We want a desk robot for remote meetings: an upright tablet as its torso, two arms that gesture and a small head on top. People on a flat screen can't show where they're looking or what they're pointing at. Research groups will buy it, about five a year. Keep the parts under €2,500 a robot, tablet included, and there's no money for tooling. Our workshop is the usual prototype shop: sheet work, mills, lathes, several kinds of printing, a paint booth and an electronics bench. Suppliers nearby mould, cast, extrude and etch.

The tablet is fixed: 250 x 165 x 7 mm, 500 g, USB-C in the middle of its lower short edge. Its own camera is in the middle of the long edge on the robot's right and must stay uncovered. It has to charge in place, and come out with hand tools without touching the arms or head. Add a USB camera with a microphone above the screen. A host computer moves the robot over USB. It runs on 5 V from a mains adapter, about 12 W in ordinary use. The supply electronics may sit on the desk behind it.

It lives indoors among people who poke it. No more than 230 mm of desk across the base, 600 mm tall with the arms down, and 3 kg. A 4 N push on the screen's top edge mustn't tip it, wherever the arms are. The arms must point ahead, up and out to the side, and also beckon and wave. Fingertips should reach at least 220 mm from the shoulder, and go from hanging to level in a second. The hands carry nothing, and should never press harder than 4 N at the fingertips. The head should turn 70 degrees each way and nod 15 up and down.

# The design

**A light tower that gets poked**

The push on the screen sets the base. The tablet needs room below it for a charging plug, so I put its lower edge at 100 mm and its top edge at 350 mm. A 4 N push there is 1.4 N m about the feet. With the arms swung back I lose some margin. I allow 160 g for each arm beyond its first servo and put all of that at the elbow, 85 mm out. That gives 0.16 × 9.81 × 0.085 = 0.13 N m per level arm, or 0.13 N m for both at 30 degrees back.

On an all-plastic stand the robot would weigh about 1.5 kg. Even at the full 230 mm, with the feet on a circle of about 106 mm radius, it lifts at (1.51 × 9.81 × 0.098 − 0.13) / 0.35 = 3.8 N. On this estimate that fails. A steel floor 201 mm across and 3 mm thick adds 740 g at the lowest possible place, and the estimate becomes 2.25 kg. Eight rubber feet on a 190 mm circle put the nearest tipping line 88 mm out, so it takes (2.25 × 9.81 × 0.088 − 0.13) / 0.35 = 5.2 N. A 6 mm plate would be steadier still but brings the robot to 3.0 kg, so I stay at 3 mm. The pedestal over it is 208 mm across, and carries the tablet's weight and a brace for whatever holds up the shoulders.

Something must carry the shoulders past the tablet without loading its glass. A frame round the tablet would cover its side camera and take room from the arms. I choose one spine behind it: aluminium tube, 20 × 20 × 2 mm, standing between two folded steel angles. With its foot held it bends 4 × 344³ / (3 × 70,000 × 7,870) = 0.1 mm under the push. A printed rear support braces it from the pedestal at 138 mm.

The tablet takes 250 of the 600 mm of height, so I leave out a chest. The shoulder axis is at 372 mm, just above the tablet. A yoke on the spine's top carries a 3 mm aluminium plate. The first arm servos hang under this plate and the neck stands on it. The two head servos sit inside the egg-shaped head.

**Arms that must give way**

Three axes per arm would point anywhere: pitch, lift and elbow. But the elbow would then bend in only one plane. A wave with the forearm raised needs the upper arm to twist, so I take four. The elbow is 85 mm from the shoulder and the fingertip 170 mm further, a reach of 255 mm.

A belt from the shoulder could keep the elbow motor out of the arm. It would save only 0.023 × 9.81 × 0.093 = 0.02 N m, so each joint gets its own servo. One bus servo does all ten axes, which keeps the spares and the price simple: 23 g, 0.93 N m at stall, and 0.19 N m as a lasting load. The level arm asks for 0.13. Solid hands would add about 0.12 and pass the rating, so the hands are hollow with 1.5 mm walls.

Force at the hand rules out plain hobby servos. At full stall the shoulder and the arm's weight would press with (0.93 + 0.13) / 0.255 = 4.2 N. I need servos that limit their own current. At 1.0 A, pitch and lift give 0.52 N m, so with the arm's weight the fingertip presses with (0.52 + 0.13) / 0.255 = 2.5 N at full reach. Twist, elbow and head are limited to 0.4 A, or 0.21 N m.

Lift, elbow and nod are gripped on both sides, by the horn and by an idler on the back of the case. The link is a U folded from 2 mm aluminium. The same fork serves five places: two in each arm and one on the neck. Turned acetal bushes centre the forks on the horns. Where a printed link is screwed to a horn, a 17 mm aluminium washer spreads the screws' pull over the nylon.

The horn screws have 0.1 mm of room at 6 mm radius, which is 1 degree or 4 mm at the fingertip. So each link has a hole for a 1.5 mm setting pin at 11 mm radius. That halves the error to about 0.5 degree while the screws are tightened.

The arms hang 112 mm from the centre. That leaves 11 mm sideways between the elbow's screw heads and the tablet's edge. The hand could still be twisted into the body, so the controller limits inward twist until the arm is lifted 75 degrees.

**Five sets a year**

Moulds for some twenty plastic shapes would never pay at this volume, and there is no tooling money. Sintered PA12 needs no supports, so sleeves, hollow hands and tie bars come out in one piece. The hollow parts need a hole to empty the powder. The clips are printed on their side, so that their lips bend along the layers. The shells of the pedestal, neck and head are filled and painted, and the eyes and forehead disc are resin. Plates, angles and forks are laser-cut, and folded where needed.

**Leads and current**

At their limits the servos draw 1.0 A for each pitch, 1.8 A for the rest of each arm and 0.8 A for the head: 6.4 A in all, from an 8 A adapter. The small bus plugs carry 3 A, so one daisy chain is out. A hub behind the yoke splits a heavier trunk into five branches. Each has a 2.5 A fuse on the hub, since a stalled arm without its current limits would draw 3 × 1.8 = 5.4 A through one plug. A 10 A main fuse, the switch and the USB adapter sit on a board behind the robot. The switch's knob stands out over the board's edge, where a hand finds it. Leads are tied on both sides of every joint that they cross, so the loop bends and the crimps do not.

**Putting it together, and changing the tablet**

The spine goes up first, then the pedestal is lowered over it. The rear support is bolted to the spine before it is screwed down, in slots, so it cannot pull the spine out of line. Clip, back rest, yoke, shoulders and neck follow, then tablet, arms and head.

To change the tablet, two screws come out of the yoke's ears. The upper clip, which also houses the camera, rises 7 mm and comes forward. The tablet then lifts out with its charging plug still in.

**Against the brief**

- **Base, height and mass:** met. The base is 208 mm across (limit 230), the height 532 mm at the worst nod (limit 600), and the mass an estimated 2.25 kg (limit 3). An estimate 15 % low would still pass.
- **Push on the screen:** met by calculation. It takes 5.2 N from the front with the arms back, and (1.94 − 0.27) / 0.35 = 4.8 N from behind with both arms level ahead. No pose can take off more than that 0.27 N m, so 4.8 N is the least, against the 4 N asked.
- **Reach:** met, 255 mm for the 220 asked.
- **Gestures:** met. Pitch runs from −30 to 150 degrees, lift to 120, twist 90 each way and elbow to 100. The upper arm stops 30 degrees short of upright, and the elbow makes that up.
- **Arm speed:** 90 degrees at 150 degrees a second is 0.6 s. To be tested with the real arm.
- **Head:** met, 80 degrees of turn and 20 of nod each way, where 70 and 15 are asked.
- **Fingertip force:** missed in some poses. It is 2.5 N at full reach. But with fixed limits, the arm out sideways, twisted by 90 degrees and the elbow bent by only 10, the twist would work on a lever of 170 × sin 10° = 30 mm and press with 0.21 / 0.03 = 7 N. With the arm straight, twisted likewise and lifted 80 degrees, the pitch would even reach 0.52 / (0.255 × cos 80°) = 12 N. So the controller lowers the current limits of pitch and twist as the fingertip nears their axes: in these poses to 4 × 0.03 = 0.12 N m for the twist and 4 × 0.044 = 0.18 N m for the pitch, less the 0.13 × cos 80° = 0.02 N m that the arm's weight can add. The lift keeps its limit: a bent elbow can shorten its lever to 55 mm, but then the twist gives way first, at 0.21 / 0.167 = 1.3 N. But lifted 60 degrees, with the elbow bent outward by 44, the arm brings its fingertip onto the pitch axis. The limit there would be nil, while the weight can ask for about 0.13 × cos 60° = 0.07 N m, so the controller needs another rule for the pitch, which isn't worked out yet. Whether the arm elsewhere still carries its weight at the lower limits and turns against the friction of its gears has to be tested. What stays missed is a push along the arm or the forearm. When the arm straightens against something and the elbow is still bent by 10 degrees, the elbow lies only 85 × 170 × sin 10° / 254 = 10 mm off the line from shoulder to fingertip, and can press with 0.21 / 0.01 = 21 N. A limit of 4 × 0.01 = 0.04 N m would hardly hold the forearm's own 0.03. With the elbow at a right angle, a push along the forearm passes through the elbow, so neither elbow nor twist gives way, and the pitch or the lift can press with 0.52 / 0.085 = 6.1 N, and downward, with the arm's weight, with 7.6 N. How the controller can notice such pushes and stop them has to be worked out, and the model has nothing against them yet. A moving hand's knock is to be tested. Nearer the shoulder the arm presses harder: (0.52 + 0.13) / 0.085 = 7.6 N at the elbow.
- **Tablet:** met. It charges in place, its camera is clear, and it comes out without touching arms or head.
- **Upper camera, microphone and USB control:** met.
- **Power:** 5 V is met. 12 W is 2.4 A, about six servos at their lasting load; to be tested.
- **Cost:** not costed, so €2,500 isn't shown. All parts, tablet included, have to be priced before release. No tooling, one servo type and one shared fork serve it.

Some weak spots stay open. There are no brakes, so the arms sink when power is cut, and a slide switch is the only stop. The buyers must still be asked whether they can work with that. Pitch, twist and pan hang on the servo's own bearings, and their load when someone pokes an arm or the head is yet to be calculated. The hands' clearance depends on the controller. With every joint at its worst error I estimate only 4.5 mm to the body, to be checked on the first robot.

design.py (build123d, millimetres) builds the pieces and their assembly, and ends with product, the parts list, where each made piece names the folder of its shop programs. Its other words: bodies: what moves as one, the first standing still; joins: how the copies of a body hold; joints: a tree, each at 0 in the pose drawn; cables: drawn only; order: each copy with the way it comes from, and how far; show: about six seconds of the product at work; beside: lies by the product; yearly: how many are made in a year; spec: the ratings, loads, sizes and flows of such a product; drives: what moves each axis; tools: tool points with their payload. Part 1 of 3:

FILE: design.py
"""Tabletop social robot: a tablet as torso on a flared pedestal, two four-axis arms and a head that nods and turns."""
import math
from collections import defaultdict

from build123d import *


LEFT_POSE = {"pitch": 89, "lift": 62, "twist": 6, "elbow": 24}
RIGHT_POSE = {"pitch": 2, "lift": 0, "twist": 0, "elbow": 0}
HEAD_POSE = {"nod": 11, "pan": -38}
TRAVEL = {"pitch": (-30, 150), "lift": (0, 120), "twist": (-90, 90), "elbow": (0, 100), "nod": (-20, 20), "pan": (-80, 80)}
LEAST_LIFT, FREE_LIFT, FRONT_PITCH, FRONT_TWIST = 2, 75, (30, 60), 25  # the controller's keep-out, see clear_of_body

# ---- Fits and fasteners
PLAY = 0.15  # a side, where a printed pocket takes a part
LEAD_IN = 0.5
M2_CLEAR, M3_CLEAR, M4_CLEAR = 2.4, 3.4, 4.5
M2_CLOSE = 2.2  # ISO 273 fine, wherever a screw goes into a horn
M2_WELL, M3_WELL, M4_WELL = 4.6, 7, 8  # room for a screw's head
PILOT, PILOT_DEPTH, TAPPING_BOSS = 1.6, 7.5, 5  # for 2 mm tapping screws
M3_INSERT, M4_INSERT, M4_NUT, M3_WASHER = (4, 5), (5.6, 5.8), (7, 3.2), (7, 0.5)  # across (an insert: its hole), long
FORK_SCREW_L, HORN_SCREW_L, TAPPING_L, PIVOT_SCREW = 5, 8, 8, (2.6, 6)
M3_SHORT_L, M3_L, M3_LONG_L, M4_SHORT_L, BOLT_L = 6, 8, 10, 8, 30
SUNK_HEAD, DOWEL = (3.8, 0.9), (3, 10)  # a countersunk 2 mm tapping screw's head, and an ISO 2338 pin: across, long
# An M3 head bears on metal, at 0.4 N m, or on a washer over nylon, at 0.25 N m (14 MPa). Inserts are set flush, so that what is screwed to them bears on brass

# ---- Bus servo, Dynamixel XC330 pattern. Its frame: output along +Z
SERVO_W, SERVO_T = 20, 23
SERVO_NOSE, SERVO_TAIL = 9.5, 24.5
SERVO_FACE = SERVO_T / 2
HORN_D, HORN_T, HORN_FACE, HORN_CIRCLE = 16, 5, 14.5, 12
SHAFT_D = 6
CASE_HOLE_X, NOSE_HOLE_Y, TAIL_HOLE_Y = 8, 7.5, -22.5
TAIL_HOLES = [(x, TAIL_HOLE_Y) for x in (-CASE_HOLE_X, CASE_HOLE_X)]
NOSE_HOLES = [(x, NOSE_HOLE_Y) for x in (-CASE_HOLE_X, CASE_HOLE_X)]
CASE_HOLES = NOSE_HOLES + TAIL_HOLES
HORN_HOLES = [(HORN_CIRCLE / 2, 0), (0, HORN_CIRCLE / 2), (-HORN_CIRCLE / 2, 0), (0, -HORN_CIRCLE / 2)]
HORN_THREAD = 4  # deep, M2; a screw may enter horn or idler by 3 at most
HORN_CENTRE_HOLE = 5  # over the horn's own screw
IDLER_CAP, IDLER_FLOAT, PIVOT_PILOT = (8, 0.8), 0.3, 2.1  # the idler floats under its cap, and so follows a fork's leg
PLUG, PLUG_PITCH, PLUG_GRIP = (9.5, 3.8, 6.5), 2.5, 0.04  # JST EHR-3 housing
PLUG_KEY, PLUG_LIP = (3, 0.5), (0.4, 1)  # a rib lets a plug in one way round, and a lip gives a grip
SOCKET_Y, SOCKET_Z, SOCKET_DEPTH = -13, -6, 4.5  # one in each flank
SERVO_STALL, SERVO_RATED, STALL_AMPS = 0.93, 0.19, 1.8  # N m, N m and A, at 5 V
LIMIT_AMPS = {"pitch": 1.0, "lift": 1.0, "twist": 0.4, "elbow": 0.4, "nod": 0.4, "pan": 0.4}  # stored in each servo, with current-based position control; the controller lowers pitch and twist further as the fingertip nears their axes

# ---- Servo brackets
WALL = 2.5
SEAT_X, SEAT_Z = SERVO_W / 2 + PLAY, SERVO_FACE + PLAY
BRACKET_X = SEAT_X + 2.2
SLEEVE_MOUTH = -18.5  # where a sleeve over the servo's tail begins
SLEEVE_Z = SEAT_Z + WALL
FORK_T, FORK_R, FORK_W, FORK_REACH = 2, 2, 20, 22
FORK_SPIGOT = (HORN_CENTRE_HOLE - 0.4, 1.5)  # centres a fork on a printed piece
BUSH_HEAD, BUSH_NOSE, BUSH_BORE = (7, 1), 1.3, 3  # a bush through the fork centres it in the horn's recess
BUSH_PRESS, BUSH_PLAY, BUSH_LEAD_IN = 0.05, 0.04, 0.3  # on the diameter, in the fork and in the horn
FORK_SPAN = 2 * (HORN_FACE + PLAY)
FORK_OUT = FORK_SPAN / 2 + FORK_T
GUIDE_HOLE, NOTCH_MOUTH = HORN_HOLES[1], 4  # this hole is open to the leg's tip, and slides onto a screw that is started first
FORK_TIE_Z = 9.8  # from the web
HORN_WEB, HORN_RECESS, HORN_WASHER_D = 3, 1.5, 17
# A 1.5 mm pin through a link's zero hole and a nose hole of its servo clocks the link while its screws are tightened
ZERO_HOLES, ZERO_HOLE_D = [(CASE_HOLE_X, NOSE_HOLE_Y), (-CASE_HOLE_X, -NOSE_HOLE_Y)], 1.6
PLUG_SLOT, PLUG_SLOT_END = 16, -10  # open to the side from which the servo comes
TIE_BAR, TIE_WAY, TIE_LEAD = (3, 2), (3.2, 1.4), 2.9  # a lead is tied on a bar on each side of a joint
TIE_FLANK_Z, TIE_FLANK_L, TIE_CAGE_Z = 6, 7, -17
SHOULDER_HALF = 17.5
CHEEK_T, CHEEK_END, CHEEK_R, CHEEK_BORE = 2, 11.5, 3, 16.6  # under the lift fork's leg, round the idler
CRADLE_FLANGE, CRADLE_TOP, CRADLE_FLANGE_T, CRADLE_FRONT, CRADLE_BACK_T = 22, 6, 7, 8.5, 5
CRADLE_SCREWS = [(x, z) for x in (-17.5, 17.5) for z in (-9, 4)]

# ---- Arm
SHOULDER_Z, SPINE_Y = 372, 10
PITCH_HORN_X, LIFT_X = 79, 112
TWIST_DROP = 63  # lift axis to the twist horn
UPPER_ARM = TWIST_DROP + FORK_REACH
CAGE_TOP = HORN_FACE + FORK_REACH - TWIST_DROP
CAGE_BLOCK = 6.5
CUFF_W, CUFF_END = 25.5, -29
PADDLE_WALL = 1.5
# from the elbow, palm side, back of the hand, rear edge, thumb edge, corner radius
PADDLE_ROWS = [(29, -11, 11, 16.5, -16.5, 5), (50, -11, 11, 16.5, -16.5, 5), (75, -10.5, 10.5, 16.5, -16.5, 5), (100, -10.5, 10, 16.5, -16.5, 5),
               (118, -11, 9.5, 16.5, -16.5, 5), (133, -12.5, 8, 16.5, -16.5, 5), (145, -14.5, 4.5, 16.5, -16.5, 5), (155, -17, 0, 16, -16.5, 5),
               (162, -18, -4.5, 14.5, -16.5, 4.5), (167, -18, -9, 10, -15, 3.5), (170, -17, -13, 2, -11, 1.7)]
THUMB_ROOT, THUMB_TIP, THUMB_D = (-12, -126, -4.5), (-24.5, -136, -13), (13, 9.5)
HAND_TIP = (-5, -PADDLE_ROWS[-1][0], -15)
POWDER_HOLE = 13

# ---- Pedestal
FOOT_D, FOOT_H, FOOT_CIRCLE, FOOT_COUNT = 10, 3, 190, 8
BASE_D, BASE_T = 201, 3
BASE_TOP = FOOT_H + BASE_T
BASE_SCREWS = [(x, y) for x in (-52, 52) for y in (-52, 52)]
BASE_BOSS_D, RIB_COUNT, RIB_START, RIB_T = 12, 8, 56, 2
PEDESTAL_R, PEDESTAL_H, PEDESTAL_WALL, RIM_TOP, DECK_T = 104, 75, 2.5, 12.5, 5
FLARE = [(33, PEDESTAL_H), (37.5, 64), (45, 50), (55, 36.5), (70, 25), (87, 17.3), (PEDESTAL_R, RIM_TOP)]  # radius, height
TAB_AZIMUTH, TAB_AT, TAB_SLOPE, TAB_SIZE = -36, (39.5, 60), 63, (10, 16, 3)
COLLAR_R, COLLAR_RIM, COLLAR_DOME = 36, 5, 8
COLLAR_SCREWS = [(-20, 6), (20, 6), (0, -19)]
COLLAR_HUB, COLLAR_HUB_Y = (30, 48, 9), 1
COLLAR_SPIGOT, COLLAR_BORE = 27, 22  # the bore stands clear of the spine
SUPPORT_W, SUPPORT_SEAT, SUPPORT_BOLT_Z = 30, 18, 138
SUPPORT_FEET, SUPPORT_FOOT_D, SUPPORT_FLOOR = [(-8, 69), (8, 69)], 9, 3
SUPPORT_SLIDE, SUPPORT_KEY_HOLE = 1.2, 8  # each way, to meet the spine; its screws are reached through the base plate
SUPPORT_BACK = [(83, 14), (77, 58), (60, 104), (32, 147)]  # y, z
SUPPORT_FRONT = [(32, 122), (39, 95), (39, 14)]
SUPPORT_HEEL, SUPPORT_GAP = (62, 34), 1.2  # corner of the solid heel and the gap to the flare

# ---- Spine
SPINE_W, SPINE_WALL, SPINE_TOP = 20, 2, 368
SPINE_SEAT = SPINE_W + 2 * PLAY
FLOAT_HOLE = 5  # lets a bolt find its insert in a piece that also rests on a seat; spine bolts are tightened to 0.8 N m
SPINE_FRONT, SPINE_BACK = SPINE_Y - SPINE_W / 2, SPINE_Y + SPINE_W / 2
ANGLE_T, ANGLE_R, ANGLE_W, ANGLE_FOOT, ANGLE_H = 3, 3, 30, 28, 44
ANGLE_BOLTS_Z = (19, 36)  # above the base plate
ANGLE_SCREWS = [(-8, 20), (8, 20)]  # along the bend, out from the spine
BRIDGE = (19, 12, 3)  # steel plate under a bolt's head; it bears on the tube's side walls
BOLT_HOLE = BOLT_L - BRIDGE[2] - SPINE_W + 1  # deep, beyond the tube
CORD_EYE = (17, 12)

# ---- Tablet and its holders
TABLET_W, TABLET_H, TABLET_T, TABLET_R, SCREEN_T = 165, 250, 7, 9, 1
TABLET_Y, TABLET_Z = -26, 100  # screen, lower edge
TABLET_TOP = TABLET_Z + TABLET_H
USB_C = (8.3, 2.5, 6.5)  # USB Type-C plug shell
CHARGE_PLUG = (12, 7, 6.5)
EDGE_PAD, EDGE_GAP = (14, 5, 1), 0.85  # rubber, and the gap to which the upper clip is set
BACK_PAD, BACK_GAP = (14, 10, 2), 1.35  # foam, and the gap that it is squeezed into
CLIP_W, CLIP_FLOOR, CLIP_LIP, CLIP_LIP_T, CLIP_BACK_H, CLIP_BOLT, CLIP_PAD_X = 50, 8, 11, 6, 23, 16, 16
CLIP_RAMP, UPPER_RAMP = (2, 5), (1.5, 3)  # lead the tablet's edge in
CLIP_FOAM_AT, CLIP_FOAM_TILT = (8.9, 6), 7  # the foam's upper edge is sunk behind the wall, and its lower edge presses the glass to the lip
CLIP_BACK_T, CLIP_ARCH, SADDLE_FOOT = 5, 2, 3
CHARGE_WAY_HALF, CHARGE_WAY_BACK, FINGER_WAY = 8, 18, 3.5
SADDLE_Y, SADDLE_HALF, SADDLE_DEPTH = SPINE_FRONT - TABLET_Y, 14, 16
REST_POCKETS = [(16, 48), (50, 82)]
REST_H, REST_D, REST_Z, REST_PAD_X = 17, 14, 288, 66
REST_CHEEK = (2.2, 3.5)  # thick, and its front from the screen; it keeps the tablet from sliding sideways
UPPER_LIP, LIP_PLAY = (36, 6), 0.4
CAMERA_BOX = (62, 12, 36)
CAMERA_BOX_Y, CAMERA_BOX_Z, CAMERA_BACK_T, COVER_WALL = -14, 3, 2, 1.6  # from the screen and the tablet's top edge
LENS_AT, LENS_D, MICROPHONE_AT, MICROPHONE_SLOT = (7, 24), 14, (-19, 25), (8, 1.8)
CAMERA_BOARD, CAMERA_BOARD_Z, CAMERA_POST = (42, 24, 1.6), 23, 2
CAMERA_SCREWS = [(-17, 15), (17, 15)]
COVER_SCREWS = [(-26, 28), (26, 28)]
CAMERA_LEAD_AT, CAMERA_WINDOW, COVER_RIM = (-19.5, 30), (24, 11), 1.2  # the socket's foot, and the window from there along the cord
CAMERA_PLUG, CAMERA_SOCKET_H, CAMERA_SOCKET_FLOOR = (8, 3.2, 4.5), 4.2, 1.7  # Molex PicoBlade, five poles, side entry
CORD_TIE_X, CORD_BAR, CORD_BUNDLE = 8, (4, CAMERA_BACK_T), 3.7  # the camera's cord is tied on the clip's back
TONGUE_H, TONGUE_GAP, CLIP_SLIDE = 20, 0.6, 7

# ---- Yoke. Its frame: on the spine's axis, under the top plate
YOKE_TOP = SHOULDER_Z + CRADLE_TOP
YOKE_HALF, YOKE_FRONT, YOKE_BACK, YOKE_H = 31, -18, 20, 38
EAR_T, EAR_FRONT, EAR_H, EAR_SCREW = 3, -28, 25, (-23, -14)
EAR_SLIT = (1.5, 12)  # lets an ear close on the upper clip
YOKE_BOLTS_Z, YOKE_CHEEK, YOKE_DECK, LEAD_WAY = (-17, -31), 3, 9, (14, 7)
TIE_TAB, TIE_TAB_Y, TIE_Z = (4, 5, 13), 14, -46  # a cord is tied to each
TIE_BAND, TIE_HEAD, TIE_BUNDLE = (1, 2.5), (3.5, 4.4), 4.1
YOKE_SCREWS = [(x, y) for x in (-21, 21) for y in (-12, 12)]
YOKE_DOWELS, DOWEL_DEPTH = [(-18, 0), (18, 0)], 5  # they locate the top plate, and the neck's foot on it
DOWEL_PRESS, DOWEL_PLAY, DOWEL_SLIDE = 0.05, 0.05, 0.3  # in the yoke, in the plate, and each way in the foot's slot
PLATE_T = 3
PLATE_WINDOW = (26, 24)
PLATE_OUTLINE = [(36, -30), (44, -23), (74, -23), (74, 23), (44, 23), (28, 33)]  # its left half
PLATE_NOTCH_X = 46
HUB_BOARD, HUB_Z, HUB_POST = (58, 30), -24, 4
HUB_HOLES = [(x, y) for x in (-25, 25) for y in (-11, 11)]
HUB_SOCKETS = {"trunk": (0, -8, 0), "left arm": (-14, 8, 0), "head": (0, 8, 0), "right arm": (14, 8, 0), "left pitch": (-24.5, 0, 90), "right pitch": (24.5, 0, 90)}  # x, y, turn
HUB_FLAT = {"Branch fuse": [(-14, 1), (0, 1), (14, 1), (-14, -5), (14, -5)]}

# ---- Neck
NECK_FOOT_D, NECK_FOOT_T, NECK_RECESS = 64, 4, 1
NECK_FOOT_CIRCLE = 50
NECK_FOOT_SCREWS = [(NECK_FOOT_CIRCLE / 2 * x, NECK_FOOT_CIRCLE / 2 * y) for x, y in ((1, 0), (0, 1), (-1, 0), (0, -1))]
NECK_FOOT_POCKET, TIP_ROOM = 2.4, (4, 1.5)  # over the plate's screws and dowels, and under the tips of the foot's screws
NECK_Z = YOKE_TOP + PLATE_T + NECK_FOOT_T - NECK_RECESS
NOD_Z = 447
NECK_H = NOD_Z - FORK_REACH - NECK_Z
NECK_LOW, NECK_HIGH, NECK_R, NECK_WALL, NECK_LEAN = (28, 26), (24, 21), 5, 2, 3
NECK_SCREWS = [(x, y) for x in (-9, 9) for y in (-8, 8)]
PLUG_WAY, NECK_WINDOW_H, NECK_TIE_Z = 11, 10, 17  # lets a bus plug through; the head's lead is tied under its window
HATCH_R = 7
HATCH_W, HATCH_LOW, HATCH_HIGH, HATCH_SEAM, HATCH_T = 17, 16, 39.5, 0.5, 1

# ---- Head. Its frame: at the middle of the egg, the face toward -Y
HEAD_RISE = 26  # above the nod axis
PAN_RISE = 41.2  # nod axis to the middle of the pan servo
HEAD_WALL, HEAD_SEAM = 1.8, 0.4
EGG = [(0, 56), (17, 52), (30, 40.5), (38.5, 24), (41.5, 7), (40.8, -6), (37.8, -21), (33, -37), (26, -53)]  # radius, height
CHIN = [(38, -26), (26, -38.5), (13, -47), (0, -50)]  # half width, height
JAW_TRIM = [(0, -30.5), (-8, -32), (-15.5, -36.5), (-21, -42.5), (-24, -49)]  # y, z; blunts the jaw's inner edge
HOOD_RIM = [(0, -46), (3, -50), (30, -48)]  # y, z; its corners stand out beside the chin, and it clears the neck when the head looks up
SIDE_SHELL = [(38.5, 31), (43.8, 19), (47.8, 6), (50, -9), (47.5, -24), (40, -39), (27, -56)]  # radius, height
SIDE_WALL, SIDE_OVAL, SIDE_OVAL_Z = 1.6, (21, 40), -12
SIDE_RIB_Z = (-36, 22)
EYE_X, EYE_Z, EYE_SIZE = 16.3, -10, (5, 17)
DISC_Z, DISC_D = 9, 24
INSET_FLANGE, INSET_FLANGE_T, GLUE_LINE = 2, 1.2, 0.05
CROWN_TAB = (5, 22, 2)
CROWN_BLEND, CROWN_BLEND_AT, CROWN_BLEND_TILT = (14, 2, 5.5), (11, 51.3), 18  # a low cone runs the tab out into the crown: its radii and height, y and z of its foot
HEAD_UPPER, HEAD_LOWER = (16, 38), (33.5, -8)  # x and z of the screws that hold the face to the frame, and the side shells to the face
SHELL_SCREWS = [(27, 33), (31, -22)]  # of the rear shell
SHELL_SPIGOT_HOLE, SHELL_SCREW_HOLE = 5.3, 2.6  # wide enough for all four to go in at once
HEAD_BOSS_D, HEAD_SPIGOT_D, HEAD_SPIGOT_L, LUG_T, LUG_WEB, LUG_W, FRAME_W, SIDE_TONGUE = 7.4, 4.6, 1.7, 6, 2, 10, 14, 12
FRAME_Z = PAN_RISE + HORN_FACE - HEAD_RISE

# ---- Power board on the table. Its frame: the middle of its underside
BOARD_T = 1.6
SOCKET_H, SOCKET_WALL = 6, 0.6  # JST B3B-EH-A
TRUNK_PITCH, TRUNK_POST, TRUNK_SOCKET, TRUNK_PLUG = 3.96, (1.14, 7.7), (11.8, 8.5, 3.2), (11.8, 6, 13.3)  # JST B3P-VH and VHR-3N
INLET_PIN, INLET_PITCH, INLET, INLET_NOSE = 13, 5, (10.2, 5.2, 9), (8.8, 3.8, 6)  # XT30PW supply inlet; its pins lie behind its mouth
PIN_L = 3.2
SWITCH, SWITCH_KNOB, SWITCH_PITCH = (8.6, 4.4, 4.7), (2, 3, 2), 2  # slide switch; its knob: wide, long, high
FUSE, TRANSISTOR, DRIVER = (6.1, 2.7, 2.7), (6, 5, 1), (2.9, 2.8, 1)  # soldered flat on a board
SOCKET_PINS = {"Bus": ([(k * PLUG_PITCH, 0) for k in (-1, 0, 1)], 0.64, 0.95), "Trunk": ([(k * TRUNK_PITCH, 0) for k in (-1, 0, 1)], TRUNK_POST[0], 1.7),
               "Supply": ([(k * INLET_PITCH / 2, -INLET_PIN) for k in (-1, 1)], 1.6, 1.9),
               "Switch": ([(k * SWITCH_PITCH, 0) for k in (-1, 0, 1)], 0.5, 0.8)}  # places, pin, hole in the board
POWER_BOARD, POWER_AT, POWER_TURN, SPACER_H = (85, 50), (-26, 149), -29, 5
POWER_HOLES = [(x, y) for x in (-38, 38) for y in (-20.5, 20.5)]
ADAPTER, ADAPTER_AT = (62, 20, 14), (0, 13)
ADAPTER_HOLES = [(ADAPTER_AT[0] + x, ADAPTER_AT[1]) for x in (-20, 20)]
ADAPTER_SOCKET_X = 5
POWER_SOCKETS = {"trunk": (24, -18, 180), "adapter": (-37, -10, 270), "supply": (POWER_BOARD[0] / 2, -5.5, 270),
                 "switch": (2.3 - POWER_BOARD[0] / 2, 6, 90)}  # x, y, turn
POWER_FLAT = {"Main fuse": [(20, -5.5)], "Power transistor": [(11, -6), (3, -6)], "Switch driver": [(7, -13)]}

# ---- Sizes that follow from those above
SPINE_HOLES = {M4_CLEAR: [*(BASE_TOP + z for z in ANGLE_BOLTS_Z), REST_Z],  # size: heights
               FLOAT_HOLE: [TABLET_Z + CLIP_BOLT, SUPPORT_BOLT_Z, *(YOKE_TOP + z for z in YOKE_BOLTS_Z)]}
CAMERA_BACK = CAMERA_BOX_Y + CAMERA_BOX[1]
CAMERA_WALL_Y = CAMERA_BACK - CAMERA_BACK_T
TONGUE_HALF = YOKE_HALF - EAR_T - PLAY
TONGUE_SCREW = (EAR_SCREW[0] + SPINE_Y - TABLET_Y, YOKE_TOP + EAR_SCREW[1] - TABLET_TOP)
HEAD_SCREW_Y = HEAD_SPIGOT_L + 2
REST_HALF = TABLET_W / 2 + 2 * PLAY + REST_CHEEK[0]

UP, DOWN = (Align.CENTER, Align.CENTER, Align.MIN), (Align.CENTER, Align.CENTER, Align.MAX)
SIDES = (-1, 1)


# ---- Features that many pieces share. A seat is a Location on a face, its Z pointing out of the face
def seat(at, out):
    return Location(Plane(at, z_dir=out))


def seats(points, z, out=1):
    return [seat((x, y, z), (0, 0, out)) for x, y in points]


def block(x, y, z, mode=Mode.ADD):
    """A box between the limits x, y and z."""
    with Locations((sum(x) / 2, sum(y) / 2, sum(z) / 2)):
        Box(abs(x[1] - x[0]), abs(y[1] - y[0]), abs(z[1] - z[0]), mode=mode)


def both(half):
    return (-half, half)


def holes(places, d, depth, lead_in=0.0):
    with Locations(*places):
        Cylinder(d / 2, depth, align=DOWN, mode=Mode.SUBTRACT)
        if lead_in:
            Cone(d / 2, d / 2 + lead_in, lead_in, align=DOWN, mode=Mode.SUBTRACT)


def wells(places, d, height):
    """Room for a screw's head and its driver, over the seat."""
    with Locations(*places):
        Cylinder(d / 2, height, align=UP, mode=Mode.SUBTRACT)


def posts(places, d, length):
    """Bosses that end at the seats."""
    with Locations(*places):
        Cylinder(d / 2, length, align=DOWN)


def insert_holes(places, insert):
    """The insert's seat, and room beyond it for the screw's tip."""
    holes(places, insert[0], insert[1] + 1.5)


def pocket(plane, width, length, depth):
    """A rectangular pocket below the plane, with a lead-in at its mouth."""
    with BuildSketch(plane) as room:
        Rectangle(width, length)
    extrude(room.sketch, -depth, mode=Mode.SUBTRACT)
    with BuildSketch(plane) as mouth:
        Rectangle(width + 2 * LEAD_IN, length + 2 * LEAD_IN)
    with BuildSketch(plane.offset(-LEAD_IN)) as throat:
        Rectangle(width, length)
    loft([mouth.sketch.face(), throat.sketch.face()], mode=Mode.SUBTRACT)


def facing(at, out, across=(1, 0, 0)):
    return Plane(at, x_dir=across, z_dir=out)


def slots(places, d, slide, height):
    """Holes over the seats, drawn out along Y by this much each way."""
    with BuildSketch(*places) as outline:
        SlotCenterToCenter(2 * slide, d, rotation=90)
    extrude(outline.sketch, height, mode=Mode.SUBTRACT)


def spigots(places, d, length):
    """Pilots that stand on the seats, each with a lead-in."""
    with Locations(*places):
        Cylinder(d / 2, length - LEAD_IN, align=UP)
        with Locations((0, 0, length - LEAD_IN)):
            Cone(d / 2, d / 2 - LEAD_IN, LEAD_IN, align=UP)


def tie_ways(places, bar=TIE_BAR):
    """A cable tie's way round a bar. The bar's top is the seat, and the lead runs along X."""
    with Locations(*places):
        with GridLocations(0, bar[0] + TIE_WAY[1], 1, 2):
            Box(*TIE_WAY, bar[1], align=DOWN, mode=Mode.SUBTRACT)
        with Locations((0, 0, -bar[1])):
            Box(TIE_WAY[0], bar[0] + 2 * TIE_WAY[1], TIE_WAY[1], align=DOWN, mode=Mode.SUBTRACT)


def inset(rows, depth):
    """A profile (radius, height), listed from the top down, moved inward square to itself."""
    moved = []
    for k, (r, z) in enumerate(rows):
        (r0, z0), (r1, z1) = rows[max(k - 1, 0)], rows[min(k + 1, len(rows) - 1)]
        slope = math.atan2(z0 - z1, r1 - r0) if r else 0
        moved.append((r - depth * math.sin(slope), z - depth * math.cos(slope)))
    return moved


def curve(rows):
    """A smooth line through a profile; it leaves the axis level."""
    if rows[0][0]:
        return Spline(*rows)
    return Spline(*rows, tangents=[(1, 0), Vector(rows[-1]) - Vector(rows[-2])])


def wall_section(rows, outer, inner, plane=Plane.XZ):
    """The section of a shell, between two depths under its profile."""
    with BuildSketch(plane) as section:
        with BuildLine():
            a, b = curve(inset(rows, outer)), curve(inset(rows, inner))
            Line(a @ 0, b @ 0)
            Line(a @ 1, b @ 1)
        make_face()
    return section.sketch


def filled(rows, depth):
    """All that lies inside a profile, from this depth under it."""
    with BuildPart() as body:
        with BuildSketch(Plane.YZ):
            with BuildLine():
                skin = curve(inset(rows, depth))
                top, low = skin @ 0, skin @ 1
                Polyline(low, (0, low.Y), *([(0, top.Y)] if top.X > 0.01 else []), top)
            make_face()
        revolve(axis=Axis.Z)
    return body.part


def egg_radius(z):
    with BuildLine():
        skin = curve(EGG)
    return min((skin @ (k / 400) for k in range(401)), key=lambda p: abs(p.Y - z)).X


# ---- Pedestal and spine
def angle_places():
    return [Pos(0, SPINE_Y, BASE_TOP) * Rot(0, 0, turn) * Pos(0, SPINE_W / 2, 0) for turn in (0, 180)]


def angle_screw_points():
    return [tuple((place * Pos(x, y)).position)[:2] for place in angle_places() for x, y in ANGLE_SCREWS]


def make_base_plate():
    """Steel floor of the pedestal; the spine stands on it. All its screws come from below, so it comes off by itself."""
    with BuildPart() as p:
        with BuildSketch():
            Circle(BASE_D / 2)
        extrude(amount=BASE_T)
        holes(seats(BASE_SCREWS, BASE_T), M4_CLEAR, BASE_T)
        holes(seats(angle_screw_points(), BASE_T), M3_CLEAR, BASE_T)
        holes(seats(SUPPORT_FEET, BASE_T), SUPPORT_KEY_HOLE, BASE_T)
    return p.part


def make_spine_angle():
    with BuildPart() as p:
        with BuildSketch(Plane.YZ) as section:
            Polygon((0, 0), (ANGLE_FOOT, 0), (ANGLE_FOOT, ANGLE_T), (ANGLE_T, ANGLE_T), (ANGLE_T, ANGLE_H), (0, ANGLE_H), align=None)
            fillet(section.vertices().sort_by_distance((ANGLE_T, ANGLE_T))[0], ANGLE_R)
            fillet(section.vertices().sort_by_distance((0, 0))[0], ANGLE_R + ANGLE_T)
        extrude(amount=ANGLE_W / 2, both=True)
        holes(seats(ANGLE_SCREWS, ANGLE_T), 3, ANGLE_T)  # M3
        holes([seat((0, ANGLE_T, z), (0, 1, 0)) for z in ANGLE_BOLTS_Z], M4_CLEAR, ANGLE_T)
    return p.part


def make_spine():
    with BuildPart() as p:
        with BuildSketch():
            Rectangle(SPINE_W, SPINE_W)
            Rectangle(SPINE_W - 2 * SPINE_WALL, SPINE_W - 2 * SPINE_WALL, mode=Mode.SUBTRACT)
        extrude(amount=SPINE_TOP - BASE_TOP)
        for d, heights in SPINE_HOLES.items():
            holes([seat((0, -SPINE_W / 2, z - BASE_TOP), (0, -1, 0)) for z in heights], d, SPINE_W)
    return p.part


def make_bridge():
    with BuildPart() as p:
        with BuildSketch():
            RectangleRounded(*BRIDGE[:2], 2)
        extrude(amount=BRIDGE[2])
        holes(seats([(0, 0)], BRIDGE[2]), M4_CLEAR, BRIDGE[2])
    return p.part


def make_pedestal():
    """The flared shell, with a deck for the collar and a skirt round the base plate."""
    lining, skirt = inset(FLARE, PEDESTAL_WALL), PEDESTAL_R - PEDESTAL_WALL
    deck = PEDESTAL_H - DECK_T
    with BuildPart() as fittings:
        # bosses and ribs under the flare
        posts(seats(BASE_SCREWS, BASE_TOP, -1), BASE_BOSS_D, deck)
        posts(seats(SUPPORT_FEET, SUPPORT_SEAT - SUPPORT_FLOOR, -1), SUPPORT_FOOT_D + 8, deck)
        with BuildSketch(Plane.XY.offset(BASE_TOP)):
            with PolarLocations(RIB_START, RIB_COUNT):
                Rectangle(PEDESTAL_R - RIB_START, RIB_T, align=(Align.MIN, Align.CENTER))
        extrude(amount=deck)
        under_rim = Pos(0, 0, BASE_TOP) * Cylinder(skirt + 1, RIM_TOP - BASE_TOP - 1, align=UP, mode=Mode.PRIVATE)
        add(filled(FLARE, PEDESTAL_WALL / 2) + under_rim, mode=Mode.INTERSECT)
    with BuildPart() as p:
        with BuildSketch(Plane.YZ) as section:
            with BuildLine():
                Spline(*FLARE)
                Polyline(FLARE[-1], (PEDESTAL_R, FOOT_H), (skirt, FOOT_H), (skirt, lining[-1][1]))
                Spline((skirt, lining[-1][1]), *lining[-2:0:-1], (lining[0][0] + 1.5, deck))
                Polyline((lining[0][0] + 1.5, deck), (0, deck), (0, PEDESTAL_H), FLARE[0])
            make_face()
            fillet(section.vertices().sort_by_distance(FLARE[-1])[0], 3)
        revolve(axis=Axis.Z)
        add(fittings.part)
        # raised tab on the slope
        with BuildSketch(Plane(Rot(0, 0, TAB_AZIMUTH + 90) * Pos(0, -TAB_AT[0], TAB_AT[1]) * Rot(TAB_SLOPE, 0, 0)).offset(-1.5)):
            RectangleRounded(*TAB_SIZE[:2], 2.5)
        extrude(amount=TAB_SIZE[2] + 1.5)
        pocket(facing((0, SPINE_Y, PEDESTAL_H), (0, 0, 1)), COLLAR_SPIGOT + 2 * PLAY, COLLAR_SPIGOT + 2 * PLAY, DECK_T)
        holes(seats(COLLAR_SCREWS, PEDESTAL_H), M3_CLEAR, DECK_T)
        insert_holes(seats(BASE_SCREWS, BASE_TOP, -1), M4_INSERT)
        slots(seats(SUPPORT_FEET, SUPPORT_SEAT), SUPPORT_FOOT_D + 0.8, SUPPORT_SLIDE, 20)
        slots(seats(SUPPORT_FEET, SUPPORT_SEAT), M3_CLEAR, SUPPORT_SLIDE, -SUPPORT_FLOOR)
    return p.part


def make_collar():
    """Caps the pedestal and carries the lower clip."""
    height = TABLET_Z - CLIP_FLOOR - PEDESTAL_H
    with BuildPart() as p:
        with BuildSketch(Plane.YZ) as section:
            with BuildLine():
                Polyline((0, COLLAR_DOME), (0, 0), (COLLAR_R, 0), (COLLAR_R, COLLAR_RIM))
                TangentArc((0, COLLAR_DOME), (COLLAR_R, COLLAR_RIM), tangent=(1, 0))
            make_face()
            fillet(section.vertices().group_by(Axis.X)[-1], 1.8)
        revolve(axis=Axis.Z)
        with BuildSketch(Plane.XY.offset(1)):
            with Locations((0, COLLAR_HUB_Y)):
                RectangleRounded(*COLLAR_HUB)
            # open to the front and the left, for the charging plug and a finger
            with Locations((-CHARGE_WAY_HALF, SPINE_FRONT - SADDLE_FOOT)):
                RectangleRounded(COLLAR_R, COLLAR_R, 2, align=(Align.MIN, Align.MAX), mode=Mode.SUBTRACT)
        extrude(amount=height - 1)
        with BuildSketch():
            with Locations((0, SPINE_Y)):
                Rectangle(COLLAR_SPIGOT, COLLAR_SPIGOT)
        extrude(amount=-DECK_T)
        chamfer(p.faces().sort_by(Axis.Z)[0].edges(), LEAD_IN)
        pocket(facing((0, SPINE_Y, -DECK_T), (0, 0, -1)), COLLAR_BORE, COLLAR_BORE, height + DECK_T)
        holes(seats(COLLAR_SCREWS, 0, -1), M3_INSERT[0], M3_INSERT[1] + 0.6)
    return p.part


def make_rear_support():
    """A channel that braces the spine from the pedestal's rear slope. Its frame is the pedestal's."""
    top = SUPPORT_BACK[-1][1]
    with BuildPart() as p:
        with BuildSketch(Plane.YZ):
            with BuildLine():
                Spline(*SUPPORT_BACK)
                Polyline(SUPPORT_BACK[-1], (SPINE_BACK, top), (SPINE_BACK, SUPPORT_BOLT_Z - 9), *SUPPORT_FRONT, SUPPORT_BACK[0])
            make_face()
        extrude(amount=SUPPORT_W / 2, both=True)
        fillet(p.edges().filter_by(GeomType.BSPLINE), 3)
        with BuildSketch(Plane.YZ):
            with BuildLine():
                back = Spline(*[(y - 3, z) for y, z in SUPPORT_BACK])
                Polyline(back @ 1, (SPINE_BACK, top), (SPINE_BACK, SUPPORT_BACK[0][1]), back @ 0)
            make_face()
            with Locations((0, SUPPORT_BOLT_Z - 12)):
                Rectangle(PEDESTAL_R, PEDESTAL_H, align=(Align.MIN, Align.MIN), mode=Mode.SUBTRACT)
            with Locations(SUPPORT_HEEL):
                Rectangle(PEDESTAL_R, PEDESTAL_H, align=(Align.MIN, Align.MAX), mode=Mode.SUBTRACT)
        extrude(amount=SUPPORT_W / 2 - WALL, both=True, mode=Mode.SUBTRACT)
        add(filled(FLARE, -SUPPORT_GAP), mode=Mode.SUBTRACT)
        block(both(SUPPORT_W), (0, PEDESTAL_R), (0, SUPPORT_SEAT), Mode.SUBTRACT)
        posts(seats(SUPPORT_FEET, SUPPORT_SEAT, -1), SUPPORT_FOOT_D, SUPPORT_HEEL[1] - SUPPORT_SEAT - 2)
        insert_holes(seats(SUPPORT_FEET, SUPPORT_SEAT, -1), M3_INSERT)
        holes([seat((0, SPINE_BACK, SUPPORT_BOLT_Z), (0, -1, 0))], M4_INSERT[0], BOLT_HOLE)
        # the way in for the lower clip's bolt and its key
        wells([seat((0, SPINE_BACK, TABLET_Z + CLIP_BOLT), (0, 1, 0))], M4_WELL, PEDESTAL_R)
    return p.part


# ---- Tablet holders. Their frames: the middle of the screen's lower or upper edge; the back rest's: on the screen, at the rest's mid-height
def saddle(front, z, bolt_z):
    """Straddles the spine from the front; the bolt comes through the spine into its insert."""
    block(both(SADDLE_HALF), (front, SADDLE_Y + SADDLE_DEPTH), z)
    pocket(facing((0, SADDLE_Y + SADDLE_DEPTH, sum(z) / 2), (0, 1, 0)), SPINE_SEAT, z[1] - z[0] + 2, SADDLE_DEPTH)
    holes([seat((0, SADDLE_Y, bolt_z), (0, 1, 0))], M4_INSERT[0], BOLT_HOLE)
    # an open eye for the camera's cord
    with BuildSketch(Plane.XY.offset(bolt_z)) as eye:
        with Locations((CORD_EYE[0], CORD_EYE[1] - TABLET_Y)):
            Circle(4)
            Circle(2, mode=Mode.SUBTRACT)
            Rectangle(5, 2.8, align=(Align.MIN, Align.CENTER), mode=Mode.SUBTRACT)
    extrude(eye.sketch, 3, both=True)


def clip_foam_seats():
    return [Pos(side * CLIP_PAD_X, *CLIP_FOAM_AT) * Rot(90 - CLIP_FOAM_TILT, 0, 0) for side in SIDES]


def make_lower_clip():
    back, half = TABLET_T + LIP_PLAY, CLIP_W / 2 - 2
    rear, foot = back + CLIP_BACK_T, SADDLE_Y - SADDLE_FOOT
    with BuildPart() as p:
        with BuildSketch(facing((0, 0, (CLIP_LIP - CLIP_FLOOR) / 2), (0, -1, 0))):
            RectangleRounded(CLIP_W, CLIP_LIP + CLIP_FLOOR, 2)
        extrude(amount=CLIP_LIP_T)
        fillet(p.faces().sort_by(Axis.Y)[0].edges(), 1)
        block(both(half), (0, rear), (-CLIP_FLOOR, -EDGE_GAP))
        block(both(half), (back, rear), (-EDGE_GAP, CLIP_BACK_H))
        block(both(SADDLE_HALF), (foot, SADDLE_Y + SADDLE_DEPTH), (-CLIP_FLOOR, CLIP_ARCH))
        block(both(SPINE_SEAT / 2), (SADDLE_Y, SADDLE_Y + SPINE_W), (-CLIP_FLOOR, CLIP_ARCH), Mode.SUBTRACT)
        saddle(CHARGE_WAY_BACK, (CLIP_ARCH, CLIP_BACK_H), CLIP_BOLT)
        # one web, on the right, joins channel and saddle: the way of the charging plug and its cord is open above, below and to the left
        block((-half, -CHARGE_WAY_HALF), (rear, SADDLE_Y), (-CLIP_FLOOR, CLIP_BACK_H))
        block(both(CHARGE_WAY_HALF), (0, rear), (-CLIP_FLOOR, CLIP_BACK_H), Mode.SUBTRACT)
        block((0, half), (0, rear), (-CLIP_FLOOR, FINGER_WAY - CLIP_FLOOR), Mode.SUBTRACT)
        with BuildSketch(Plane.YZ):
            Polygon((0, CLIP_LIP - CLIP_RAMP[1]), (0, CLIP_LIP), (-CLIP_RAMP[0], CLIP_LIP), align=None)
            Polygon((back, CLIP_BACK_H - CLIP_RAMP[1]), (back + CLIP_RAMP[0], CLIP_BACK_H), (back, CLIP_BACK_H), align=None)
        extrude(amount=CLIP_W / 2, both=True, mode=Mode.SUBTRACT)
        with Locations(*clip_foam_seats()):
            Box(BACK_PAD[0] + 4, BACK_PAD[1] + 2 * PLAY, 2 * BACK_PAD[2], align=UP, mode=Mode.SUBTRACT)
    return p.part


def make_back_rest():
    back, inside = TABLET_T + BACK_GAP, REST_HALF - REST_CHEEK[0]
    with BuildPart() as p:
        block(both(REST_HALF), (REST_CHEEK[1], back + REST_D), both(REST_H / 2))
        fillet(p.edges(), 0.8)
        pocket(facing((0, REST_CHEEK[1], 0), (0, -1, 0)), 2 * inside, 2 * REST_H, back - REST_CHEEK[1])
        for side in SIDES:
            for x in REST_POCKETS:
                block((side * x[0], side * x[1]), (back + WALL, back + REST_D), both(REST_H / 2 - 2), Mode.SUBTRACT)
        saddle(back + 2, both(REST_H / 2), 0)
    return p.part


def make_pad(size):
    with BuildPart() as p:
        with BuildSketch():
            RectangleRounded(*size[:2], 1)
        extrude(amount=size[2])
    return p.part


def make_edge_pad():
    return make_pad(EDGE_PAD)


def make_back_pad():
    return make_pad(BACK_PAD)


def front_seats(points, y, out=-1):
    return [seat((x, y, z), (0, out, 0)) for x, z in points]


def camera_box_plane(y):
    return facing((0, y, CAMERA_BOX_Z + CAMERA_BOX[2] / 2), (0, -1, 0))


def tongue_seats(x):
    return [seat((side * x, *TONGUE_SCREW), (side, 0, 0)) for side in SIDES]


def cord_tie_place():
    return Location(facing((CORD_TIE_X, CAMERA_BACK, CAMERA_LEAD_AT[1]), (0, 1, 0)))


def make_upper_clip():
    """Slides down between the yoke's ears onto the tablet, and is the back of the camera's box."""
    tongue_end = SPINE_Y + YOKE_FRONT - TABLET_Y - TONGUE_GAP
    with BuildPart() as p:
        with BuildSketch(camera_box_plane(CAMERA_BACK)):
            RectangleRounded(CAMERA_BOX[0], CAMERA_BOX[2], 2)
        extrude(amount=CAMERA_BACK_T)
        # a rim locates the cover
        with BuildSketch(camera_box_plane(CAMERA_WALL_Y)):
            width, height = (size - 2 * (COVER_WALL + PLAY) for size in CAMERA_BOX[::2])
            Rectangle(width, height)
            Rectangle(width - 2 * COVER_RIM, height - 2 * COVER_RIM, mode=Mode.SUBTRACT)
            Rectangle(width, CAMERA_BOARD[1] + 2, mode=Mode.SUBTRACT)
        extrude(amount=COVER_RIM)
        block(both(TONGUE_HALF), (CAMERA_BACK, tongue_end), (EDGE_GAP, TONGUE_H))
        block(both(TONGUE_HALF - 8), (CAMERA_BACK + 5, tongue_end - 2), (EDGE_GAP + WALL, TONGUE_H), Mode.SUBTRACT)
        with BuildSketch(Plane.YZ):
            back, tip, (run, rise) = TABLET_T + LIP_PLAY, -UPPER_LIP[1], UPPER_RAMP
            Polygon((CAMERA_WALL_Y, CAMERA_BOX_Z), (CAMERA_WALL_Y, tip), (-run, tip), (0, tip + rise), (0, CAMERA_BOX_Z), align=None)
            Polygon((back, EDGE_GAP), (back, tip + rise), (back + run, tip), (back + 3, tip), (back + 3, EDGE_GAP), align=None)
        extrude(amount=UPPER_LIP[0] / 2, both=True)
        posts(front_seats(CAMERA_SCREWS, CAMERA_WALL_Y - CAMERA_POST), TAPPING_BOSS, CAMERA_POST)
        holes(front_seats(CAMERA_SCREWS, CAMERA_WALL_Y - CAMERA_POST), PILOT, PILOT_DEPTH)
        holes(front_seats(COVER_SCREWS, CAMERA_BACK, 1), M2_CLEAR, CAMERA_BACK_T)
        pocket(facing((CAMERA_LEAD_AT[0] - 1 + CAMERA_WINDOW[0] / 2, CAMERA_BACK, CAMERA_LEAD_AT[1]), (0, 1, 0)), *CAMERA_WINDOW, CAMERA_BACK_T)
        tie_ways([cord_tie_place()], CORD_BAR)
        insert_holes(tongue_seats(TONGUE_HALF), M3_INSERT)
    return p.part


def make_camera_cover():
    depth = CAMERA_BOX[1] - CAMERA_BACK_T
    with BuildPart() as p:
        with BuildSketch(camera_box_plane(CAMERA_WALL_Y)):
            RectangleRounded(CAMERA_BOX[0], CAMERA_BOX[2], 2)
        extrude(amount=depth)
        fillet(p.faces().sort_by(Axis.Y)[0].edges(), 1.2)
        with BuildSketch(camera_box_plane(CAMERA_WALL_Y)):
            Rectangle(CAMERA_BOX[0] - 2 * COVER_WALL, CAMERA_BOX[2] - 2 * COVER_WALL)
        extrude(amount=depth - COVER_WALL, mode=Mode.SUBTRACT)
        posts(front_seats(COVER_SCREWS, CAMERA_WALL_Y, 1), TAPPING_BOSS, depth - 1)
        holes(front_seats(COVER_SCREWS, CAMERA_WALL_Y, 1), PILOT, PILOT_DEPTH)
        holes(front_seats([LENS_AT], CAMERA_BOX_Y), LENS_D + 0.8, COVER_WALL)
        with BuildSketch(Plane.XZ.offset(-CAMERA_BOX_Y)):
            with Locations(MICROPHONE_AT):
                SlotOverall(*MICROPHONE_SLOT)
        extrude(amount=-COVER_WALL, mode=Mode.SUBTRACT)
    return p.part


# ---- Yoke and neck
def hub_place():
    return Location(facing((0, YOKE_BACK + HUB_POST, HUB_Z), (0, 1, 0), (-1, 0, 0)))


def make_yoke():
    socket = YOKE_H - (YOKE_TOP - SPINE_TOP)
    with BuildPart() as p:
        block(both(YOKE_HALF), (YOKE_FRONT, YOKE_BACK), (-YOKE_H, 0))
        fillet(p.edges().filter_by(Axis.Z).group_by(Axis.Y)[-1], 2)
        for side in SIDES:
            block((side * (YOKE_HALF - EAR_T), side * YOKE_HALF), (EAR_FRONT, YOKE_FRONT), (-EAR_H, 0))
            block((side * (SPINE_W / 2 + YOKE_CHEEK), side * (YOKE_HALF - EAR_T)), (YOKE_FRONT + WALL, YOKE_BACK - 4.5), (-YOKE_H, -YOKE_DECK), Mode.SUBTRACT)
            block((side * (YOKE_HALF - EAR_T - EAR_SLIT[0]), side * (YOKE_HALF - EAR_T)), (YOKE_FRONT, YOKE_FRONT + EAR_SLIT[1]), (-YOKE_H, 0), Mode.SUBTRACT)
            tab, end = (side * (YOKE_HALF - TIE_TAB[0]), side * YOKE_HALF), -YOKE_H - TIE_TAB[2]
            block(tab, [TIE_TAB_Y + y for y in both(TIE_TAB[1] / 2)], (end, -YOKE_H))
            block(tab, [TIE_TAB_Y + y for y in both(TIE_TAB[1] / 2 + 1.5)], (end, TIE_Z - TIE_BAND[1] / 2))
        with BuildSketch(Plane.YZ):
            with Locations((EAR_SCREW[0], EAR_SCREW[1] + CLIP_SLIDE / 2 - 0.5)):
                SlotCenterToCenter(CLIP_SLIDE + 1, M3_CLEAR, rotation=90)
        extrude(amount=YOKE_HALF, both=True, mode=Mode.SUBTRACT)
        # the spine's seat is open to the rear, so that the bolts draw the front wall onto it
        pocket(facing((0, YOKE_BACK, -YOKE_H), (0, 1, 0)), SPINE_SEAT, 2 * socket, YOKE_BACK + SPINE_W / 2)
        # room for the heads of the neck's screws, and the head lead's way out to the rear
        block(both(PLATE_WINDOW[0] / 2), both(PLATE_WINDOW[1] / 2), (-LEAD_WAY[1], 0), Mode.SUBTRACT)
        block(both(LEAD_WAY[0] / 2), (0, YOKE_BACK), (-LEAD_WAY[1], 0), Mode.SUBTRACT)
        holes(front_seats([(0, z) for z in YOKE_BOLTS_Z], -SPINE_W / 2, 1), M4_INSERT[0], BOLT_HOLE)
        insert_holes(seats(YOKE_SCREWS, 0), M3_INSERT)
        holes(seats(YOKE_DOWELS, 0), DOWEL[0] - DOWEL_PRESS, DOWEL_DEPTH, 0.3)
        holes(seats(NECK_FOOT_SCREWS[::2], 0), *TIP_ROOM)
        hub = [hub_place() * Pos(x, y) for x, y in HUB_HOLES]
        posts(hub, TAPPING_BOSS, HUB_POST)
        holes(hub, PILOT, PILOT_DEPTH)
    return p.part


def cradle_screw_points():
    return [(side * (PITCH_HORN_X - HORN_FACE + z), x) for side in SIDES for x, z in CRADLE_SCREWS]


def make_top_plate():
    """Spans the shoulders; each forked end takes a cradle. It is dowelled to the yoke, and clamped between its own four screws and their inserts."""
    with BuildPart() as p:
        with BuildSketch() as outline:
            Polygon(*PLATE_OUTLINE, *[(-x, y) for x, y in reversed(PLATE_OUTLINE)], align=None)
            with PolarLocations(PLATE_NOTCH_X, 2):
                Rectangle(PLATE_NOTCH_X, 2 * (BRACKET_X + 0.35), align=(Align.MIN, Align.CENTER), mode=Mode.SUBTRACT)
            fillet(outline.vertices(), 2)
            RectangleRounded(*PLATE_WINDOW, 2, mode=Mode.SUBTRACT)
        extrude(amount=PLATE_T)
        holes(seats(YOKE_SCREWS + cradle_screw_points(), PLATE_T), M3_CLEAR, PLATE_T)
        holes(seats(YOKE_DOWELS, PLATE_T), DOWEL[0] + DOWEL_PLAY, PLATE_T)
        holes(seats(NECK_FOOT_SCREWS, PLATE_T), 3, PLATE_T)  # M3
    return p.part

def make_neck_foot():
    """Covers the top plate's screws, and carries only the head."""
    with BuildPart() as p:
        Cylinder(NECK_FOOT_D / 2, NECK_FOOT_T, align=UP)
        fillet(p.faces().sort_by(Axis.Z)[-1].edges(), 2)
        with BuildSketch(Plane.XY.offset(NECK_FOOT_T)):
            RectangleRounded(NECK_LOW[0] + 2 * PLAY, NECK_LOW[1] + 2 * PLAY, NECK_R + PLAY)
        extrude(amount=-NECK_RECESS, mode=Mode.SUBTRACT)
        with BuildSketch():
            RectangleRounded(PLUG_WAY + 1, 16, 2)
        extrude(amount=NECK_FOOT_T, mode=Mode.SUBTRACT)
        wells(seats(YOKE_SCREWS, 0), M3_WELL, NECK_FOOT_POCKET)
        holes(seats(YOKE_DOWELS[:1], 0, -1), DOWEL[0] + 2 * PLAY, NECK_FOOT_POCKET, 0.3)
        slots([Pos(*YOKE_DOWELS[1]) * Rot(0, 0, 90)], DOWEL[0] + 2 * PLAY, DOWEL_SLIDE, NECK_FOOT_POCKET)
        holes(seats(NECK_FOOT_SCREWS, NECK_FOOT_T), M3_CLEAR, NECK_FOOT_T)
        holes(seats(NECK_SCREWS, NECK_FOOT_T), M2_CLEAR, NECK_FOOT_T)
    return p.part


def neck_body(depth):
    """The neck's taper, from this depth under its skin."""
    with BuildPart() as body:
        for centre, (width, length) in (((0, 0, 0), NECK_LOW), ((0, -NECK_LEAN, NECK_H), NECK_HIGH)):
            with BuildSketch(Plane(centre)):
                RectangleRounded(width - 2 * depth, length - 2 * depth, NECK_R - depth)
        loft(ruled=True)
    return body.part


def hatch_prism(grow):
    """The U of the hatch, drawn out through the neck's front."""
    with BuildPart() as prism:
        with BuildSketch(Plane.XZ) as outline:
            with Locations((0, (HATCH_LOW + HATCH_HIGH) / 2)):
                Rectangle(HATCH_W + 2 * grow, HATCH_HIGH - HATCH_LOW + 2 * grow)
            fillet(outline.vertices().group_by(Axis.Y)[0], HATCH_R + grow)
        extrude(amount=NECK_LOW[1])
    return prism.part


def neck_tie_place():
    """On the inside of the neck's left wall; X points up."""
    taper = (NECK_LOW[0] - NECK_HIGH[0]) / 2 / NECK_H
    return Location(facing((NECK_LOW[0] / 2 - NECK_WALL - taper * NECK_TIE_Z, -NECK_LEAN * NECK_TIE_Z / NECK_H, NECK_TIE_Z), (-1, 0, -taper), (-taper, 0, 1)))


def make_neck():
    top = NECK_H - PILOT_DEPTH
    with BuildPart() as room:
        add(neck_body(NECK_WALL))
        split(bisect_by=Plane.XY.offset(top), keep=Keep.BOTTOM)
        with BuildSketch():
            with Locations(*NECK_SCREWS):
                Circle(3)
        extrude(amount=9, mode=Mode.SUBTRACT)
    with BuildPart() as p:
        add(neck_body(0))
        add(room.part, mode=Mode.SUBTRACT)
        add(hatch_prism(HATCH_SEAM) - neck_body(HATCH_T), mode=Mode.SUBTRACT)
        # the opening that the hatch is bonded over
        block(both(PLUG_WAY / 2), (-NECK_LOW[1], 0), (HATCH_LOW + 5, top - 1), Mode.SUBTRACT)
        # the lead leaves on the left, under the fork's leg, where the head's rim keeps its distance at every nod and pan
        with BuildSketch(Plane.YZ):
            with Locations((-NECK_LEAN * top / NECK_H, top - NECK_WINDOW_H / 2)):
                RectangleRounded(PLUG_WAY, NECK_WINDOW_H, 1)
        extrude(amount=NECK_LOW[0], mode=Mode.SUBTRACT)
        tie_ways([neck_tie_place()])
        spigots(seats([(0, -NECK_LEAN)], NECK_H), *FORK_SPIGOT)
        holes(seats([(x, y - NECK_LEAN) for x, y in HORN_HOLES], NECK_H), PILOT, NECK_H - top)
        holes(seats(NECK_SCREWS, 0, -1), PILOT, PILOT_DEPTH)
    return p.part


def make_neck_hatch():
    with BuildPart() as p:
        add(neck_body(0))
        add(neck_body(HATCH_T - GLUE_LINE), mode=Mode.SUBTRACT)
        add(hatch_prism(0), mode=Mode.INTERSECT)
    return p.part


# ---- Servo brackets, each in the frame of the servo that it holds
def tail_seats():
    return [place for side in SIDES for place in seats(TAIL_HOLES, side * SLEEVE_Z, side)]


def back_seats():
    return seats(CASE_HOLES, -SERVO_FACE - WALL, -1)


def flank_tie_place(side):
    return Location(facing((side * (SEAT_X + TIE_WAY[1] + TIE_BAR[1]), SOCKET_Y, TIE_FLANK_Z), (side, 0, 0), (0, 0, 1)))


def tail_sleeve(tied_flanks):
    """Pocket for the servo's tail, with a screw at each of its four corners, and a tab for a tie beside each plug whose lead moves."""
    for side in tied_flanks:
        place = flank_tie_place(side)
        block((side * (SEAT_X + LEAD_IN), place.position.X), (SLEEVE_MOUTH - WALL, SOCKET_Y + TIE_BAR[0] / 2), [TIE_FLANK_Z + z for z in both(TIE_FLANK_L / 2)])
        tie_ways([place])
    pocket(facing((0, SLEEVE_MOUTH, 0), (0, 1, 0)), 2 * SEAT_X, 2 * SEAT_Z, SERVO_TAIL + SLEEVE_MOUTH + 0.1)
    holes(tail_seats(), M2_CLEAR, WALL)


def plug_slots():
    """The servo slides in and out with its leads plugged, and fingers reach the plugs."""
    with BuildSketch(Plane.YZ) as slot:
        with Locations((SOCKET_Y, PLUG_SLOT_END)):
            RectangleRounded(PLUG_SLOT, 2 * SERVO_T, 3, align=(Align.CENTER, Align.MIN))
    extrude(slot.sketch, CRADLE_FLANGE, both=True, mode=Mode.SUBTRACT)


def cradle_tie_place(side):
    """Under a flange, between its screws."""
    between = (CRADLE_SCREWS[0][1] + CRADLE_SCREWS[1][1]) / 2
    return Location(facing((side * (CRADLE_FLANGE - TIE_BAR[0] / 2), CRADLE_TOP - CRADLE_FLANGE_T, between), (0, -1, 0), (0, 0, side)))


def cradle_seats(y):
    return [seat((x, y, z), (0, 1, 0)) for x, z in CRADLE_SCREWS]


def make_shoulder_cradle():
    """Hangs the pitch servo under the top plate."""
    back, front, top = -SERVO_FACE - CRADLE_BACK_T, CRADLE_FRONT, SERVO_NOSE + 1
    with BuildPart() as p:
        with BuildSketch(Plane.XY.offset(back)) as outline:
            half = [(BRACKET_X, -SERVO_TAIL - 2), (BRACKET_X, CRADLE_TOP - CRADLE_FLANGE_T), (CRADLE_FLANGE, CRADLE_TOP - CRADLE_FLANGE_T), (CRADLE_FLANGE, CRADLE_TOP), (BRACKET_X, CRADLE_TOP), (BRACKET_X, top)]
            Polygon(*half, *[(-x, y) for x, y in reversed(half)], align=None)
            fillet(outline.vertices().group_by(Axis.Y)[0] + outline.vertices().group_by(Axis.Y)[1], 2)
        extrude(amount=front - back)
        pocket(facing((0, 0, front), (0, 0, 1)), 2 * SEAT_X, 2 * (SERVO_TAIL + PLAY), front + SERVO_FACE)
        plug_slots()
        tie_ways([cradle_tie_place(side) for side in SIDES])
        holes(back_seats(), M2_CLEAR, WALL)
        wells(back_seats(), M2_WELL, CRADLE_BACK_T)
        holes(cradle_seats(CRADLE_TOP), M3_INSERT[0], CRADLE_FLANGE_T)
    return p.part


def pitch_horn_place():
    """The pitch horn's face, as the shoulder bracket has it."""
    return Location(facing((0, PITCH_HORN_X - LIFT_X, 0), (0, 1, 0), (0, 0, 1)))


def cheek_seats():
    return seats(NOSE_HOLES, -SEAT_Z - CHEEK_T, -1)


def make_shoulder_bracket():
    """From the pitch horn to the lift servo. A sleeve takes its tail, and a cheek its nose, where two countersunk screws clock the case with no play."""
    horn = pitch_horn_place()
    with BuildPart() as p:
        with BuildSketch(Plane(horn).offset(-HORN_RECESS)):
            RectangleRounded(2 * SHOULDER_HALF, 2 * BRACKET_X, 2)
        extrude(amount=SLEEVE_MOUTH + LIFT_X - PITCH_HORN_X + HORN_RECESS)
        tail_sleeve(SIDES)
        with BuildSketch(Plane.XY.offset(-SEAT_Z)) as cheek:
            with Locations((0, CHEEK_END)):
                Rectangle(2 * BRACKET_X, CHEEK_END - SLEEVE_MOUTH + 2 * LEAD_IN, align=(Align.CENTER, Align.MAX))
            fillet(cheek.vertices().group_by(Axis.Y)[-1], CHEEK_R)
            Circle(CHEEK_BORE / 2, mode=Mode.SUBTRACT)
        extrude(amount=-CHEEK_T)
        chamfer(p.edges().group_by(Axis.Y)[-1].sort_by(Axis.Z)[-1], LEAD_IN)
        holes(cheek_seats(), M2_CLOSE, CHEEK_T, (SUNK_HEAD[0] - M2_CLOSE) / 2)
        wells(tail_seats(), M2_WELL, SHOULDER_HALF - SLEEVE_Z)
        holes([horn * Pos(0, 0, -HORN_RECESS) * Rot(180, 0, 0)], HORN_D + 2 * PLAY, HORN_RECESS, 0.3)
        wells([horn * Pos(0, 0, HORN_WEB)], HORN_WASHER_D + 4 * PLAY, 8)
        holes([horn * Pos(x, y, HORN_WEB) for x, y in HORN_HOLES], M2_CLOSE, HORN_WEB)
        wells([horn * Pos(x, y, -HORN_RECESS) for x, y in ZERO_HOLES], ZERO_HOLE_D, 12)
    return p.part


def make_horn_washer():
    """Spreads the pull of a horn's four screws over a printed web, so that the nylon does not creep."""
    with BuildPart() as p:
        with BuildSketch():
            Circle(HORN_WASHER_D / 2)
        extrude(amount=FORK_T)
        holes(seats(HORN_HOLES, FORK_T), M2_CLOSE, FORK_T)
    return p.part


def make_fork_bush():
    """Pressed through a fork's reamed hole into the horn, before the screws are tightened. Its head's underside is z = 0."""
    bore, seat_r, nose_r, end = BUSH_BORE / 2, (HORN_CENTRE_HOLE + BUSH_PRESS) / 2, (HORN_CENTRE_HOLE - BUSH_PLAY) / 2, -FORK_T - BUSH_NOSE
    with BuildPart() as p:
        with BuildSketch(Plane.XZ):
            Polygon((bore, BUSH_HEAD[1]), (bore, end), (nose_r - BUSH_LEAD_IN, end), (nose_r, end + BUSH_LEAD_IN), (nose_r, -FORK_T), (seat_r, BUSH_LEAD_IN - FORK_T),
                    (seat_r, 0), (BUSH_HEAD[0] / 2, 0), (BUSH_HEAD[0] / 2, BUSH_HEAD[1]), align=None)
        revolve(axis=Axis.Z)
    return p.part
